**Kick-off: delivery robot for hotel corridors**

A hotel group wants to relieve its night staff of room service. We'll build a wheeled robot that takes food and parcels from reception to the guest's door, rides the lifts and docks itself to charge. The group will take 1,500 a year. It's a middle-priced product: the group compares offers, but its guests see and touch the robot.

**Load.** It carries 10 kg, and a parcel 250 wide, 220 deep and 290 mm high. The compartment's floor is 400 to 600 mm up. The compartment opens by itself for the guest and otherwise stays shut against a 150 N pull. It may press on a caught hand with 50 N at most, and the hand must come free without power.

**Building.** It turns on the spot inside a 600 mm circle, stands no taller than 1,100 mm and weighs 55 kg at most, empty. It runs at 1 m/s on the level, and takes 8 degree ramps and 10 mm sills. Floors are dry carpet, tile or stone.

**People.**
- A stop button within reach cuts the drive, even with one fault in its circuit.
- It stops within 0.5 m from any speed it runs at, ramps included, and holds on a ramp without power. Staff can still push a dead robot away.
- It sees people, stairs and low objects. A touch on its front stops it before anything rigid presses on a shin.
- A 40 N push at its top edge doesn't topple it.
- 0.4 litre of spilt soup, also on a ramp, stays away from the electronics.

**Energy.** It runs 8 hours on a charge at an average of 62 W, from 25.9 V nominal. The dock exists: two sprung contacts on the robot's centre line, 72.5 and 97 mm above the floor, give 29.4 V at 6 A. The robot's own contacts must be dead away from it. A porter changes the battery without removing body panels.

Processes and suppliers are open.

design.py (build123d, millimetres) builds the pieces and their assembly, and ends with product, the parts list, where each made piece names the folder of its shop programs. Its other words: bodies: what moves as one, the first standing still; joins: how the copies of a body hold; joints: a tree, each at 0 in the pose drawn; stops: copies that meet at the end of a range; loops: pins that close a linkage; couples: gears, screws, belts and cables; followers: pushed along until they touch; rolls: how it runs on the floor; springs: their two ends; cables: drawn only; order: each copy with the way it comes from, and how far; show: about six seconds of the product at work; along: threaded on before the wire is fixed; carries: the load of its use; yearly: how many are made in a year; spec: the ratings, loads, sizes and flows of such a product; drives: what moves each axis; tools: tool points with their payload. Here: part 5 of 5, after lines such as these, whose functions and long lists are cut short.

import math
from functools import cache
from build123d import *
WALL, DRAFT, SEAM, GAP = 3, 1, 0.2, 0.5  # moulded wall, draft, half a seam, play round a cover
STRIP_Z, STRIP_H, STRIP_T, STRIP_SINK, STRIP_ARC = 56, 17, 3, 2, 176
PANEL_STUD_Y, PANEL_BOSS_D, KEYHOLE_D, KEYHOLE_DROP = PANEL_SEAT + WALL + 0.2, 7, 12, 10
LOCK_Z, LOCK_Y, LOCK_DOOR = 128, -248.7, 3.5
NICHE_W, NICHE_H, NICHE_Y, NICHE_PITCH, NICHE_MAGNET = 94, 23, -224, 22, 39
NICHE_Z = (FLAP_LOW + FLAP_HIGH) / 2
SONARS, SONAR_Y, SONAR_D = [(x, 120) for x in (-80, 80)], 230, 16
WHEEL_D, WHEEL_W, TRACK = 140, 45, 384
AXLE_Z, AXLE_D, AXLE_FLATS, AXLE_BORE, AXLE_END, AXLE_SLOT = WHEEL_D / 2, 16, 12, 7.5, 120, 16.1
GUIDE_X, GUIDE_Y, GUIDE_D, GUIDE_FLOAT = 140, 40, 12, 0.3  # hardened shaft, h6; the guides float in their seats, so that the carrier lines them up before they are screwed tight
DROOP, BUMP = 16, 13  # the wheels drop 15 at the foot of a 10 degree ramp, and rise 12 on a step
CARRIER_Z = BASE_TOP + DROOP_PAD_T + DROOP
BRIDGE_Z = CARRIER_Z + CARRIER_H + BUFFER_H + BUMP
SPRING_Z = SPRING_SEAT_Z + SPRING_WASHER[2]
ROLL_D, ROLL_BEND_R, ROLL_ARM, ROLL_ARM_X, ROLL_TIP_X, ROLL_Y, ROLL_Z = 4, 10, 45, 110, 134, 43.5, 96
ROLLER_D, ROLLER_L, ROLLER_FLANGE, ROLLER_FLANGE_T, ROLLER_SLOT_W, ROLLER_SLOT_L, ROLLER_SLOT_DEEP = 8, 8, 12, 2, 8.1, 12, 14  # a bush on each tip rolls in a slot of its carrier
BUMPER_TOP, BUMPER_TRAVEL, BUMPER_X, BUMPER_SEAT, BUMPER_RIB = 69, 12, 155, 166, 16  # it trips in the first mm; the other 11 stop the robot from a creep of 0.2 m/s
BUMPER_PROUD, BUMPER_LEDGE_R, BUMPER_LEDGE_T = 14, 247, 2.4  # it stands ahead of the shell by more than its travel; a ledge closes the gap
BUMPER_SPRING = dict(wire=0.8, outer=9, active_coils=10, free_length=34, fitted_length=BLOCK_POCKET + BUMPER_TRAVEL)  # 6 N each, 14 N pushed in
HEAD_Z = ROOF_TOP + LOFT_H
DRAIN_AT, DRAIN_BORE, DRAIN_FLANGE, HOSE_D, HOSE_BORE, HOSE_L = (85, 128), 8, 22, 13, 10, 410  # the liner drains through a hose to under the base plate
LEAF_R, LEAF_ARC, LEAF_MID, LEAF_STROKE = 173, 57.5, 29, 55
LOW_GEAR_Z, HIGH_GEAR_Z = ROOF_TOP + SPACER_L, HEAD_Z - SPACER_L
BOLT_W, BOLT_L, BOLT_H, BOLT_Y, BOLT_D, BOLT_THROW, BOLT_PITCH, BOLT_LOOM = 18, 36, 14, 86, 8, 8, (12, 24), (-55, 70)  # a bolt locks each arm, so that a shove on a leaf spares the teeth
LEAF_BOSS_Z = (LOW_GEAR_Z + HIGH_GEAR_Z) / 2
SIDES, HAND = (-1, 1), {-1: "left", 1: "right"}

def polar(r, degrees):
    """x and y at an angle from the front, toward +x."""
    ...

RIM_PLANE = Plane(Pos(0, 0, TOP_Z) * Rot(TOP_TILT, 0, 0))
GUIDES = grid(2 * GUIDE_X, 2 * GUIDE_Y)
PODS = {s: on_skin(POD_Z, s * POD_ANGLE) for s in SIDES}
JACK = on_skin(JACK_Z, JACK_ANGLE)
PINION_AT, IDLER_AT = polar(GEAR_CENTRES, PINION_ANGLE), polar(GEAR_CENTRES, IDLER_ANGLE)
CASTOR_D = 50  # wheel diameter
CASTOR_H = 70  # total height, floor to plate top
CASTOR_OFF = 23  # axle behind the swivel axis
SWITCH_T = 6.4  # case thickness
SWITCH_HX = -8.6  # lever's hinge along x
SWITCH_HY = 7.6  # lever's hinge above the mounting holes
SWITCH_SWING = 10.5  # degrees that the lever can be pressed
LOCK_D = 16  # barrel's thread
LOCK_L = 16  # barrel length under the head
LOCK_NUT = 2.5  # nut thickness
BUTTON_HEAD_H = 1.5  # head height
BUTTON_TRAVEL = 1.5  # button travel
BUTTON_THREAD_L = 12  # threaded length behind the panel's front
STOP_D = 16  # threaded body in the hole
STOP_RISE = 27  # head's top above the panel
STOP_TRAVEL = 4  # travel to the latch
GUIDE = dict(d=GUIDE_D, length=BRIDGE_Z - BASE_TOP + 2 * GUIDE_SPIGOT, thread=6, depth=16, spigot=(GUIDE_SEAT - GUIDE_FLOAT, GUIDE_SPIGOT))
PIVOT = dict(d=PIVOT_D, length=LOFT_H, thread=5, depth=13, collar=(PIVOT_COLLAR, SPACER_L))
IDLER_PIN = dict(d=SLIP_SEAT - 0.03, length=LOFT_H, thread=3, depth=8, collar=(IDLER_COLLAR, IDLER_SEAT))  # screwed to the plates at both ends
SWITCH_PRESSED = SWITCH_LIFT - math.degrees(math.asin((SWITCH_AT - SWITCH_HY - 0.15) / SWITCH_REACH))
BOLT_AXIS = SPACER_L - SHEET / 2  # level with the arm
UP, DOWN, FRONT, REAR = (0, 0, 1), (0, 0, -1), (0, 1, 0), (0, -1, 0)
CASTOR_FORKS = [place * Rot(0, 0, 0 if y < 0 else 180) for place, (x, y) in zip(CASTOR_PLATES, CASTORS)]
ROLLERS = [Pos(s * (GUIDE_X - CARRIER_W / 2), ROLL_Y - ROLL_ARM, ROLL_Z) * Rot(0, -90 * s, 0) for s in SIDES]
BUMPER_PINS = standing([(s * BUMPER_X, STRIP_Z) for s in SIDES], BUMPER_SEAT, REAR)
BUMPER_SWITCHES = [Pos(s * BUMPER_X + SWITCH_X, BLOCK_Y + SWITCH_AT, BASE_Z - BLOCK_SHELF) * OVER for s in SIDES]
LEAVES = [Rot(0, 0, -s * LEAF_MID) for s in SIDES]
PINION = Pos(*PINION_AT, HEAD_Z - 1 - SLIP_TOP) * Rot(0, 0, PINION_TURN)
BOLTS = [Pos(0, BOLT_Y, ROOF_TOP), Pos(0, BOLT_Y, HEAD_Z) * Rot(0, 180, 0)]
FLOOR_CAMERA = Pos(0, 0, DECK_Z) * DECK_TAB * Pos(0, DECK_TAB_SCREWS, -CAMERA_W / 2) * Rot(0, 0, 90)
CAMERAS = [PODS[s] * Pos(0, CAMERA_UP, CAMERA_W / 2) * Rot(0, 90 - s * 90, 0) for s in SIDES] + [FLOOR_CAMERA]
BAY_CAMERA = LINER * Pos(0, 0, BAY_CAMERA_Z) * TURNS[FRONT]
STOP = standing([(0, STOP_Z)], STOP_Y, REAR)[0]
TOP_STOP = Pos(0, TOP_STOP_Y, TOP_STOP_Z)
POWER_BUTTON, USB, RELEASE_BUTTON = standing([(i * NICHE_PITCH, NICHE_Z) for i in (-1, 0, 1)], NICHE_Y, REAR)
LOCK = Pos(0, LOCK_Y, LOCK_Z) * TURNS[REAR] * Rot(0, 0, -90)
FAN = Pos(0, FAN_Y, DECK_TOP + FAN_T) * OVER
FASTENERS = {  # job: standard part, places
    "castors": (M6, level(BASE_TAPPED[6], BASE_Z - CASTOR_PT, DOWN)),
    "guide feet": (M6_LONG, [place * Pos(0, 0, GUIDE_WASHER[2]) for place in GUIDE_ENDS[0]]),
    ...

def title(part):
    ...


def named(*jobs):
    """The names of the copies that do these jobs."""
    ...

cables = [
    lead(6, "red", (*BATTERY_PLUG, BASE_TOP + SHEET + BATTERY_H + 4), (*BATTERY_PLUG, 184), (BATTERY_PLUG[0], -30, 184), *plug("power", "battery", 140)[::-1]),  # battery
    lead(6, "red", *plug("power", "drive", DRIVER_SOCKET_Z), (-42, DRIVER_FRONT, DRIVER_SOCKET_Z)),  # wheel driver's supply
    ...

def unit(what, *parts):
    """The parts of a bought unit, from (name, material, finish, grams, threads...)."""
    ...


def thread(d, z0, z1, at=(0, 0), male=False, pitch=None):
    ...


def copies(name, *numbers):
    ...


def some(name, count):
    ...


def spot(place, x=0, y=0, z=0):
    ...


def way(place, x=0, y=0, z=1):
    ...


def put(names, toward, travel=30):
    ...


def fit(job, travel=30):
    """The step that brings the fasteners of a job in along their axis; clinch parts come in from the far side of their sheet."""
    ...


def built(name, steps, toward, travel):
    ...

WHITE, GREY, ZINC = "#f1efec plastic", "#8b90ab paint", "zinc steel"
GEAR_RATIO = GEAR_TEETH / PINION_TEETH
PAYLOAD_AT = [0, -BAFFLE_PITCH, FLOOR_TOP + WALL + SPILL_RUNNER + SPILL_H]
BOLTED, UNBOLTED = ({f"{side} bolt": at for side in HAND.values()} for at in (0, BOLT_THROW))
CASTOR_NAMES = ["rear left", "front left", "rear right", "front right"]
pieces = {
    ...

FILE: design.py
    **unit("large washer ISO7093 M3.5, 11 x 0.8", ("Washer M3.5", ZINC, ZINC, 0.5)), **unit("heavy washer DIN 7349 M6, 17 x 3", ("Washer M6", ZINC, ZINC, 4.6)),
    **unit("push-in screw cap for an 11 mm well", ("Screw cap", "silicone", "#d5d8dc plastic", 0.4)),
    **unit("ultrasonic range sensor M16 x 1, RS485, 12 V", ("Sonar", "abs", "white plastic", 12, thread(SONAR_D, 0, -18, male=True, pitch=1)),
           ("Sonar nut", "pa6", "black plastic", 0.5, thread(SONAR_D, 0, 3, pitch=1))),
    **unit("infrared docking camera, USB, 5 V 1 W", ("Docking camera", "abs", "black plastic", 55)),
    **unit("cam lock 16 x 16, cam 22", ("Lock barrel", "zinc die-cast", "chrome", 11.6, thread(LOCK_D, 0, -LOCK_L, male=True, pitch=1)),
           ("Lock plug", "zinc die-cast", ZINC, 15), ("Lock nut", ZINC, ZINC, 2.2, thread(LOCK_D, -LOCK_DOOR, -LOCK_DOOR - LOCK_NUT, pitch=1))),
    **unit("emergency stop button 16 mm, 30 mm head, twist release, 2 NC", ("Stop button body", "pa6", "black plastic", 5, thread(STOP_D, -9.5, -0.5, male=True, pitch=1)),
           ("Stop button head", "pa6", "red plastic", 6), ("Stop button nut", "pa6", "grey plastic", 1.5, thread(STOP_D, -5.9, -2, pitch=1)),
           ("Stop button contacts", "pa6", "grey plastic", 5)),
    **unit("panel push button 12 mm, momentary, flush, 2 A", ("Push button body", "stainless steel 304", "stainless steel", 5, thread(12, 0, -BUTTON_THREAD_L, male=True, pitch=0.75)),
           ("Push button cap", "stainless steel 304", "stainless steel", 0.8), ("Push button nut", "nickel brass", "nickel", 1.1, thread(12, -2, -5, pitch=0.75))),
    **unit("USB-C panel socket 12 mm", ("Debug socket", "pbt", "black plastic", 5, thread(12, 0, -12, male=True, pitch=0.75)),
           ("Debug socket nut", "nickel brass", "nickel", 1.1, thread(12, -2, -5, pitch=0.75))),
    "Charging jack": {"bought": "JACK 5.5x2.1", "finish": "black plastic"},
    **unit("panel nut M8 x 1, 10 across flats", ("Charging jack nut", "nickel brass", "nickel", 0.6, thread(8, -WALL, -WALL - 2, pitch=1))),
    "Bearing inner ring": {"bought": "BEARING 6801"}, "Bearing outer ring": {"bought": "BEARING 6801"},
    "Set screw M4x5": {"bought": "ISO4026 M4x5"}, "Thin nut M8": {"bought": "ISO4035 M8x1"}, "Washer M12": {"bought": "ISO7089 M12"}, "Magnet": {"bought": "MAGNET 6x3"},
    **{title(part): {"bought": part} for part, places in FASTENERS.values()},
}
pieces["Battery strap"]["flexible"] = True
for name, pin in (("Guide", GUIDE), ("Door pivot", PIVOT), ("Idler pin", IDLER_PIN)):
    pieces[name]["threads"] = [thread(pin["thread"], 0, pin["depth"]), thread(pin["thread"], pin["length"], pin["length"] - pin["depth"])]

bodies, joints, stops, springs, followers, loops, joins = {"frame": ["Base plate-1"]}, [], [], [], [], [], []


def joint(name, kind, on, members, at, axis, **more):
    bodies[name] = members
    joints.append({"name": name, "type": kind, "on": on, "moves": name, "at": list(at), "axis": list(axis), **more})

for k, s in enumerate(SIDES, 1):
    side, guides = HAND[s], (2 * k - 1, 2 * k)
    bushes = copies("Guide bush", *guides, *(n + 4 for n in guides))
    joint(f"{side} suspension", "slide", "frame", [f"Wheel carrier-{k}", f"Bump stop-{k}", f"Axle cap-{k}", f"Hub motor stator-{k}", f"Hub motor brake-{k}", *bushes,
                                                   *copies("Washer M12", *guides), *named(f"cap {s}")],
          (s * GUIDE_X, 0, CARRIER_Z), UP, range=[-DROOP, BUMP], holds_by="load")
    joint(f"{side} wheel", "hinge", f"{side} suspension", [f"Hub motor rotor-{k}", f"Hub motor tyre-{k}"], (s * TRACK / 2, 0, AXLE_Z), (-1, 0, 0))
    stops += [{"joint": f"{side} suspension", "at": -DROOP, "between": [f"Wheel carrier-{k}", f"Droop pad-{guides[0]}"]},
              {"joint": f"{side} suspension", "at": BUMP, "between": [f"Bump stop-{k}", "Bridge-1"]}]
    springs += [{"copy": f"Wheel spring-{n}", "from": [f"{side} suspension", [*GUIDES[n - 1], SPRING_Z]], "to": ["frame", [*GUIDES[n - 1], BRIDGE_Z]]} for n in guides]
    joins += [[bush, f"Wheel carrier-{k}", "glue"] for bush in bushes]  # retaining compound; each lies flush with its end of the seat
    joins += [[f"Droop pad-{n}", f"Guide-{n}", "press"] for n in guides]
    loops.append({"between": [f"{side} suspension", "anti-roll bar"], "type": "slot", "along": list(FRONT), "at": spot(ROLLERS[k - 1], z=-ROLLER_L / 2), "axis": [1, 0, 0]})
    joint(f"{side} bolt", "slide", "frame", [f"Door bolt-{k}"], spot(BOLTS[k - 1], z=BOLT_AXIS), REAR, range=[0, BOLT_THROW])
    joint(f"{side} door", "hinge", "frame", [f"Door leaf-{k}", f"Door arm-{k}", f"Door gear-{k}", *copies("Bearing outer ring", *guides), *named(f"gear {s}", f"leaf {s}")],
          (0, 0, LEAF_BOSS_Z), (0, 0, -s), range=[0, LEAF_STROKE], after=UNBOLTED)
    stops += [{"joint": f"{side} door", "at": at, "between": [f"Door arm-{k}", f"Door stop-{n}"]} for at, n in zip((0, LEAF_STROKE), guides)]
    joins += [[name, f"Door gear-{k}", "press"] for name in copies("Bearing outer ring", *guides)]
    joint(f"{side} bumper switch", "hinge", "frame", [f"Bumper switch lever-{k}"], spot(BUMPER_SWITCHES[k - 1], SWITCH_HX, SWITCH_HY, SWITCH_T / 2), UP,
          range=[-SWITCH_PRESSED, SWITCH_SWING - SWITCH_PRESSED])
    followers.append({"joint": f"{side} bumper switch", "between": [f"Bumper switch lever-{k}", f"Striker-{k}"], "toward": -1})
    joins.append([f"Striker-{k}", f"Shoulder screw-{k}", "glue"])  # retaining compound
    springs.append({"copy": f"Bumper spring-{k}", "from": ["bumper", spot(BUMPER_PINS[k - 1])], "to": ["frame", spot(BUMPER_PINS[k - 1], z=BUMPER_SPRING["fitted_length"])]})
    joins += [[f"Waist band-{k}", "Rear body shell-1", "glue"], [f"Waist band-{k + 2}", "Front body shell-1", "glue"],
              [f"Magnet-{k}", "Rear base shell-1", "glue"], [f"Magnet-{k + 2}", "Rear base shell-1", "glue"], [f"Magnet-{k + 4}", "Hatch-1", "glue"],
              [f"Magnet-{k + 6}", "Switch cover-1", "glue"]]
for k, (name, fork) in enumerate(zip(CASTOR_NAMES, CASTOR_FORKS), 1):
    joint(f"{name} swivel", "hinge", "frame", [f"Castor fork-{k}"], spot(fork), UP)
    joint(f"{name} castor", "hinge", f"{name} swivel", [f"Castor wheel-{k}"], spot(fork, -CASTOR_OFF, 0, CASTOR_D / 2 - CASTOR_H), way(fork, 0, 1, 0))
joint("anti-roll bar", "hinge", "frame", ["Anti-roll bar-1", *some("Roller bush", 2)], (0, ROLL_Y, ROLL_Z), (-1, 0, 0),
      range=[math.degrees(math.asin(z / ROLL_ARM)) for z in (-DROOP, BUMP)])  # it also twists, which lets one wheel rise alone
joint("bumper", "slide", "frame", ["Bumper-1", "Rub strip-2", *some("Insert M5", 2), *some("Shoulder screw", 2), *some("Striker", 2)], (0, BUMPER_SEAT, STRIP_Z), REAR, range=[0, BUMPER_TRAVEL])
joint("door pinion", "hinge", "frame", ["Door motor shaft-1", "Slip hub-1", "Slip hub nut-1", "Door pinion-1", "Set screw M4x5-1"], (*PINION_AT, HEAD_Z), UP)  # as one, until the hub slips
joint("door idler", "hinge", "frame", ["Door pinion-2", "Idler spacer-1"], (*IDLER_AT, LOW_GEAR_Z), UP)
joint("fan", "hinge", "frame", ["Fan rotor-1"], spot(FAN), UP)
joint("hatch", "slide", "frame", ["Hatch-1", "Window-1", *copies("Magnet", 5, 6), "Docking camera-1", *named("dock camera"), "Lock barrel-1", "Lock nut-1"],
      spot(LOCK), REAR, range=[0, 60], comes_out=True, after={"hatch lock": 90}, holds_by=["Lock plug-1", "Rear base shell-1"])  # its magnets keep it from rattling
joint("hatch lock", "hinge", "hatch", ["Lock plug-1"], spot(LOCK), REAR, range=[0, 90], holds_by=["Lock plug-1", "Lock barrel-1"])  # by its tumblers
joint("switch cover", "slide", "frame", ["Switch cover-1", *copies("Magnet", 7, 8)], (0, NICHE_Y, NICHE_Z), REAR, range=[0, 60], loose=True, holds_by=["Magnet-7", "Magnet-3"])
joint("stop button", "slide", "frame", ["Stop button head-1"], spot(STOP, z=STOP_RISE), FRONT, range=[0, STOP_TRAVEL])  # it latches, and a twist frees it
joint("top stop button", "slide", "frame", ["Stop button head-2"], spot(TOP_STOP, z=STOP_RISE), DOWN, range=[0, STOP_TRAVEL])
for k, (name, place) in enumerate((("power button", POWER_BUTTON), ("wheel release", RELEASE_BUTTON)), 1):
    joint(name, "slide", "frame", [f"Push button cap-{k}"], spot(place, z=BUTTON_HEAD_H), FRONT, range=[0, BUTTON_TRAVEL])
stops += [{"joint": "bumper", "at": 0, "between": ["Striker-1", "Bumper block-1"]}, {"joint": "bumper", "at": BUMPER_TRAVEL, "between": ["Bumper-1", "Bumper block-1"]}]
for sheet, jobs in (("Base plate-1", ["power standoffs"]), ("Deck-1", ["motion standoffs", "fan nuts"]), ("Floor plate-1", ["floor nuts"]),
                    ("Roof plate-1", ["roof nuts"]), ("Head plate-1", ["door standoffs", "head nuts", "track nuts"])):
    joins += [[name, sheet, "press"] for name in named(*jobs)]  # self-clinching: the sheet flows into a groove
joins += [[f"Camera plug-{k}", f"Depth camera-{k}", "press"] for k in (1, 2, 3)]  # held by the detent of its USB-C socket
joins += [[pin, column, "press"] for pin, column in zip(some("Spring pin", 12), some("Pillar", 8) + some("Post", 4))]
joins += [[cap, "Top cover-1", "press"] for cap in some("Screw cap", 4)]
joins += [[name, plate, "glue"] for name, plate in zip(some("Inline plug", 8) + some("USB coupler", 3), 3 * ["Base plate-1"] + 3 * ["Deck-1"] + 4 * ["Head plate-1"] + ["Deck-1"])]
joins += [["Window-2", "Front base shell-1", "glue"], ["Rub strip-1", "Rear base shell-1", "glue"], ["Rub strip-2", "Bumper-1", "glue"], ["Window-1", "Hatch-1", "glue"], ["Stop cover-1", "Rear body shell-1", "press"],
          ["Bay sill-1", "Bay liner-1", "glue"], ["Drain spigot-1", "Bay liner-1", "glue"], ["Drain hose-1", "Drain spigot-1", "press"],
          ["Spill tray-1", "Bay liner-1", "rests"], ["Idler spacer-1", "Door pinion-2", "rests"],
          ["Touch screen-1", "Top cover-1", "glue"], ["Antenna-1", "Head plate-1", "glue"], ["Reserve battery-1", "Deck-1", "glue"],  # adhesive tape
          ["Battery strap-1", "Battery-1", "tie"], ["Battery strap-1", "Base plate-1", "tie"]]  # closed by hook and loop


def drive_module(k, s):
    guides = (2 * k - 1, 2 * k)
    return built(f"{HAND[s]} drive", [
        {"put": [f"Wheel carrier-{k}"]}, put(copies("Guide bush", *guides), UP), put(copies("Guide bush", *(n + 4 for n in guides)), DOWN), put(f"Bump stop-{k}", UP),
        put([f"Hub motor {part}-{k}" for part in ("stator", "brake", "rotor", "tyre")], DOWN), put(f"Axle cap-{k}", DOWN), fit(f"cap {s}")], (s, 0, 0), 20)


def door(k, s):
    bearing = lambda n: [f"Bearing {part} ring-{n}" for part in ("inner", "outer")]
    return built(f"{HAND[s]} door", [
        {"put": [f"Door gear-{k}"]}, put(bearing(2 * k - 1), DOWN), put(f"Bearing spacer-{k}", UP), put(bearing(2 * k), UP), put(f"Door arm-{k}", (0, 0, s)), fit(f"gear {s}"),
        put(f"Door leaf-{k}", way(LEAVES[k - 1], 0, 1, 0)), fit(f"leaf {s}")], UP, 420) + [put(f"Pivot spacer-{k}", UP, 40)]


def camera_plug(k):
    return put(f"Camera plug-{k}", way(CAMERAS[k - 1], -1, 0, 0))


def pod(k, s):
    return [camera_plug(k), put(f"Pod-{k}", way(PODS[s]), 50), fit(f"pod {s}")]


def columns(name, numbers, first_pin):
    """Each column gets its spring pin, and is then stood on its plate."""
    return [step for k, n in enumerate(numbers) for step in built(f"{name} {n}", [{"put": [f"{name}-{n}"]}, put(f"Spring pin-{first_pin + k}", DOWN)], UP, 30)]


order = [
    {"put": ["Base plate-1"]}, fit("power standoffs"), put(some("Base grommet", 2), UP),
    *[put([f"Castor {part}-{k}" for part in ("plate", "fork", "wheel")], DOWN) for k in range(1, 5)], fit("castors", 20),  # each fork is turned aside for the screws under it
    *[step for k in (1, 2) for step in built(f"block {k}", [{"put": [f"Bumper block-{k}"]}, put(copies("Square nut M2", 2 * k - 1, 2 * k), UP)], DOWN, 30)], fit("blocks", 40), put(some("Bumper spring", 2), FRONT),
    *built("bumper", [{"put": ["Bumper-1"]}, put(some("Insert M5", 2), REAR), put("Rub strip-2", FRONT, 260)], FRONT, 250),
    *[step for k in (1, 2) for step in built(f"bumper screw {k}", [{"put": [f"Shoulder screw-{k}"]}, put(f"Striker-{k}", FRONT, 65)], REAR, 60)],
    *[put([f"Bumper switch{part}-{k}" for part in ("", " lever", " terminals")], DOWN) for k in (1, 2)], fit("switches"),
    put("Power board-1", UP), fit("power board"), put("Battery tray-1", UP), fit("tray"),
    put(some("Guide", 4), UP), put(some("Washer M6", 4), DOWN), fit("guide feet"), put(some("Droop pad", 4), UP, 150), put(some("Bar saddle", 2), UP),
    *built("axle", [{"put": ["Anti-roll bar-1"]}, *[put(f"Roller bush-{k}", (s, 0, 0)) for k, s in enumerate(SIDES, 1)], *drive_module(1, -1), *drive_module(2, 1)], UP, 200),
    put(copies("Bar saddle", 3, 4), UP), fit("saddles", 50),
    put(some("Washer M12", 4), UP, 60), put(some("Wheel spring", 4), UP, 60), put("Bridge-1", UP), put(copies("Washer M6", 5, 6, 7, 8), UP), fit("bridge"), put("Wheel driver-1", UP), fit("driver"),
    *built("scanner", [{"put": ["Scanner stand-1"]}, put("Laser scanner-1", UP), fit("scanner")], UP, 60), fit("stand"),
    *columns("Pillar", (1, 2, 3, 4), 1), fit("pillar feet"), put(some("Inline plug", 3), UP),
    *built("deck", [{"put": ["Deck-1"]}, fit("motion standoffs"), fit("fan nuts"), put(some("Deck grommet", 5), UP), put("Motion board-1", UP), fit("motion board"),
                    put("Computer-1", UP), fit("computer"), put(["Fan frame-1", "Fan rotor-1"], UP), fit("fan"), put(copies("Inline plug", 4, 5, 6), UP), put("USB coupler-3", DOWN), put("Reserve battery-1", DOWN),
                    *built("floor camera", [{"put": ["Depth camera-3"]}, camera_plug(3)], way(FLOOR_CAMERA, z=-1), 30), fit("floor camera"),
                    *columns("Pillar", (5, 6, 7, 8), 5), fit("under deck")], UP, 40), fit("deck"),
    *built("bay frame", [{"put": ["Floor plate-1"]}, fit("floor nuts"), put(some("Door track", 2), UP), fit("tracks"),
                         *columns("Post", (1, 2, 3, 4), 9), fit("under floor")], UP, 40), fit("floor"),
    *built("liner", [{"put": ["Bay liner-1"]}, put("Bay camera-1", way(BAY_CAMERA, z=-1)), fit("bay camera"), put("Bay sill-1", FRONT), put("Drain spigot-1", DOWN)], UP, 400),
    fit("liner"), put("Drain hose-1", DOWN, HOSE_L + 10),
    {"put": ["Spill tray-1"], "path": [[0, 0, 20], [0, 360, 0]]},
    *built("roof", [{"put": ["Roof plate-1"]}, fit("roof nuts"), put(some("Door stop", 2), UP), put(["Door bolt case-1", "Door bolt-1"], UP), fit("left bolt"),
                    put([*some("Standoff M5", 5), "Door pivot-1"], UP),
                    fit("under roof"), put("Idler pin-1", UP), fit("idler foot")], UP, 40), fit("roof"),
    *door(1, -1), put("Door pinion-2", UP, 40), put("Idler spacer-1", UP), *door(2, 1),
    *built("head", [{"put": ["Head plate-1"]}, fit("door standoffs"), fit("head nuts"), fit("track nuts"), put(copies("Door track", 3, 4), DOWN), fit("upper tracks"),
                    put(copies("Door stop", 3, 4), DOWN), put(["Door bolt case-2", "Door bolt-2"], DOWN), fit("right bolt"),
                    put("Grommet-7", UP), put([*copies("Inline plug", 7, 8), *some("USB coupler", 2)], UP), put("Door board-1", UP), fit("door board"),
                    put([f"Door motor {part}-1" for part in ("gearbox", "can", "tags", "shaft")], UP), fit("door motor"),
                    *built("pinion", [{"put": ["Slip hub-1"]}, put("Door pinion-1", DOWN, 40), put("Slip hub nut-1", DOWN)], DOWN, 30),
                    put("Set screw M4x5-1", way(PINION, 1, 0, 0), 10), put(some("End switch", 2), UP), put(copies("Thin nut M8", 1, 2), UP), put(copies("Thin nut M8", 3, 4), DOWN),
                    put("Antenna-1", UP), put(some("Standoff M4", 4), UP), fit("under head")], UP, 50), fit("head"), fit("idler head"),
    put(some("Grommet", 6), UP, 20),  # round the loom, once it is laid
    *built("rear base", [{"put": ["Rear base shell-1"]}, put("Rub strip-1", REAR, 260), put(some("Charging contact", 2), FRONT), fit("contacts"), put(some("Magnet", 4), REAR),
                         *[put([f"Push button {part}-{k}" for part in ("body", "cap")], REAR, 45) for k in (1, 2)], put("Debug socket-1", REAR, 45),
                         put([*some("Push button nut", 2), "Debug socket nut-1"], FRONT), put("Charging jack-1", way(JACK)), put("Charging jack nut-1", way(JACK, z=-1))], REAR, 260),
    fit("rear base", 45),
    {"put": ["Battery-1"], "path": [[0, 0, 42], [0, -210, 0]]}, {"put": ["Battery strap-1"], "in_place": "tied"},
    *built("hatch", [{"put": ["Hatch-1"]}, put("Window-1", REAR), put(copies("Magnet", 5, 6), FRONT), put("Docking camera-1", FRONT), fit("dock camera"),
                     put("Lock barrel-1", REAR), put("Lock nut-1", FRONT)], REAR, 70),
    {"put": ["Lock plug-1"], "path": [[0, 30, 0], [0, 0, 131], [0, 120, 0], [100, 0, 0], [0, 150, 0], [200, 0, 0]]},
    *built("switch cover", [{"put": ["Switch cover-1"]}, put(copies("Magnet", 7, 8), FRONT)], REAR, 30),
    *built("rear body", [{"put": ["Rear body shell-1"]}, *[put(f"Waist band-{k}", polar(1, -s * 107) + (0,)) for k, s in enumerate(SIDES, 1)],
                         put(["Stop button body-1", "Stop button head-1"], REAR, 50), put("Stop button nut-1", FRONT), put("Stop button contacts-1", FRONT)], REAR, 240),
    fit("rear body"), put("Stop cover-1", REAR),
    {"group": "panel", "steps": [{"put": ["Tall panel-1"]}, put(some("Washer M3.5", 2), FRONT), fit("panel studs")]},
    {"put": ["@panel"], "path": [[0, 0, KEYHOLE_DROP], [0, -30, 0]]}, fit("panel", 15),
    *built("front base", [{"put": ["Front base shell-1"]}, put("Window-2", FRONT), put(some("Sonar", 2), FRONT), put(some("Sonar nut", 2), REAR)], FRONT, 260), fit("front base", 45),
    *built("front body", [{"put": ["Front body shell-1"]}, *[put(f"Waist band-{k + 2}", polar(1, -s * 73) + (0,)) for k, s in enumerate(SIDES, 1)], put("Speaker-1", REAR), fit("speaker"),
                          *[step for k, s in enumerate(SIDES, 1) for step in (put(f"Depth camera-{k}", way(PODS[s])), fit(f"camera {s}"), *pod(k, s))]], FRONT, 240), fit("front body", 45),
    put("Rim-1", way(RIM_PLANE.location)),
    *built("top cover", [{"put": ["Top cover-1"]}, put(["Stop button body-2", "Stop button head-2"], UP, 50), put("Stop button nut-2", DOWN), put("Stop button contacts-2", DOWN)], UP, 40),
    fit("top cover"), put(some("Screw cap", 4), UP), put("Touch screen-1", UP),
]


def rolled(mm):
    return {"roll": mm, **{f"{name} castor": math.degrees(mm / (CASTOR_D / 2)) for name in CASTOR_NAMES}}


product = {
    "name": "Hotel delivery robot",
    "yearly": 1500,
    "pieces": pieces, "bodies": bodies, "joins": joins, "joints": joints, "stops": stops, "springs": springs, "followers": followers, "loops": loops,
    "couples": [
        {"follows": "door pinion", "drive": "right door", "ratio": GEAR_RATIO, "between": ["Door pinion-1", "Door gear-2"]},
        {"follows": "door idler", "drive": "door pinion", "ratio": -1, "between": ["Door pinion-2", "Door pinion-1"]},
        {"follows": "left door", "drive": "door idler", "ratio": -1 / GEAR_RATIO, "between": ["Door gear-1", "Door pinion-2"]}],
    "drives": [
        *[{"joint": f"{HAND[s]} wheel", "by": [f"Hub motor stator-{k}", f"Hub motor rotor-{k}"], "rated": 5, "peak": 9, "speed": 984, "brake": True} for k, s in enumerate(SIDES, 1)],
        {"joint": "right door", "by": ["Door motor gearbox-1", "Door motor shaft-1"], "rated": 2.7, "peak": 3, "speed": 20},
        *[{"joint": f"{HAND[s]} bolt", "by": [f"Door bolt case-{k}", f"Door bolt-{k}"], "rated": 1, "peak": 2, "speed": 160} for k, s in enumerate(SIDES, 1)]],
    "tools": [{"on": "Spill tray-1", "at": PAYLOAD_AT, "payload_kg": 10}],
    "carries": [{"on": ["Spill tray-1"], "newtons": 100}],
    "rolls": {"along": list(FRONT), "wheels": [["left wheel", "Hub motor tyre-1"], ["right wheel", "Hub motor tyre-2"]]},
    "cables": cables,
    "order": order,  # the leads are laid as each level is built, before the shells go on
    "show": [
        {"move": {f"{name} swivel": 90 if name.startswith("rear") else -90 for name in CASTOR_NAMES}, "seconds": 0.3},
        {"move": rolled(500), "seconds": 1},
        {"move": UNBOLTED, "seconds": 0.1},
        {"move": {"right door": LEAF_STROKE}, "seconds": 2.7},
        {"move": {"right door": 0}, "seconds": 2.7},
        {"move": BOLTED, "seconds": 0.1},
        {"move": rolled(800), "seconds": 0.6}],
    "spec": {"size": [500, 500 + BUMPER_PROUD, 980], "grams": 47000, "volts": 25.9, "watts": 62, "run_hours": 8,
             "loads": [{"on": "Spill tray-1", "newtons": 100, "way": list(DOWN), "at": PAYLOAD_AT}]},
}
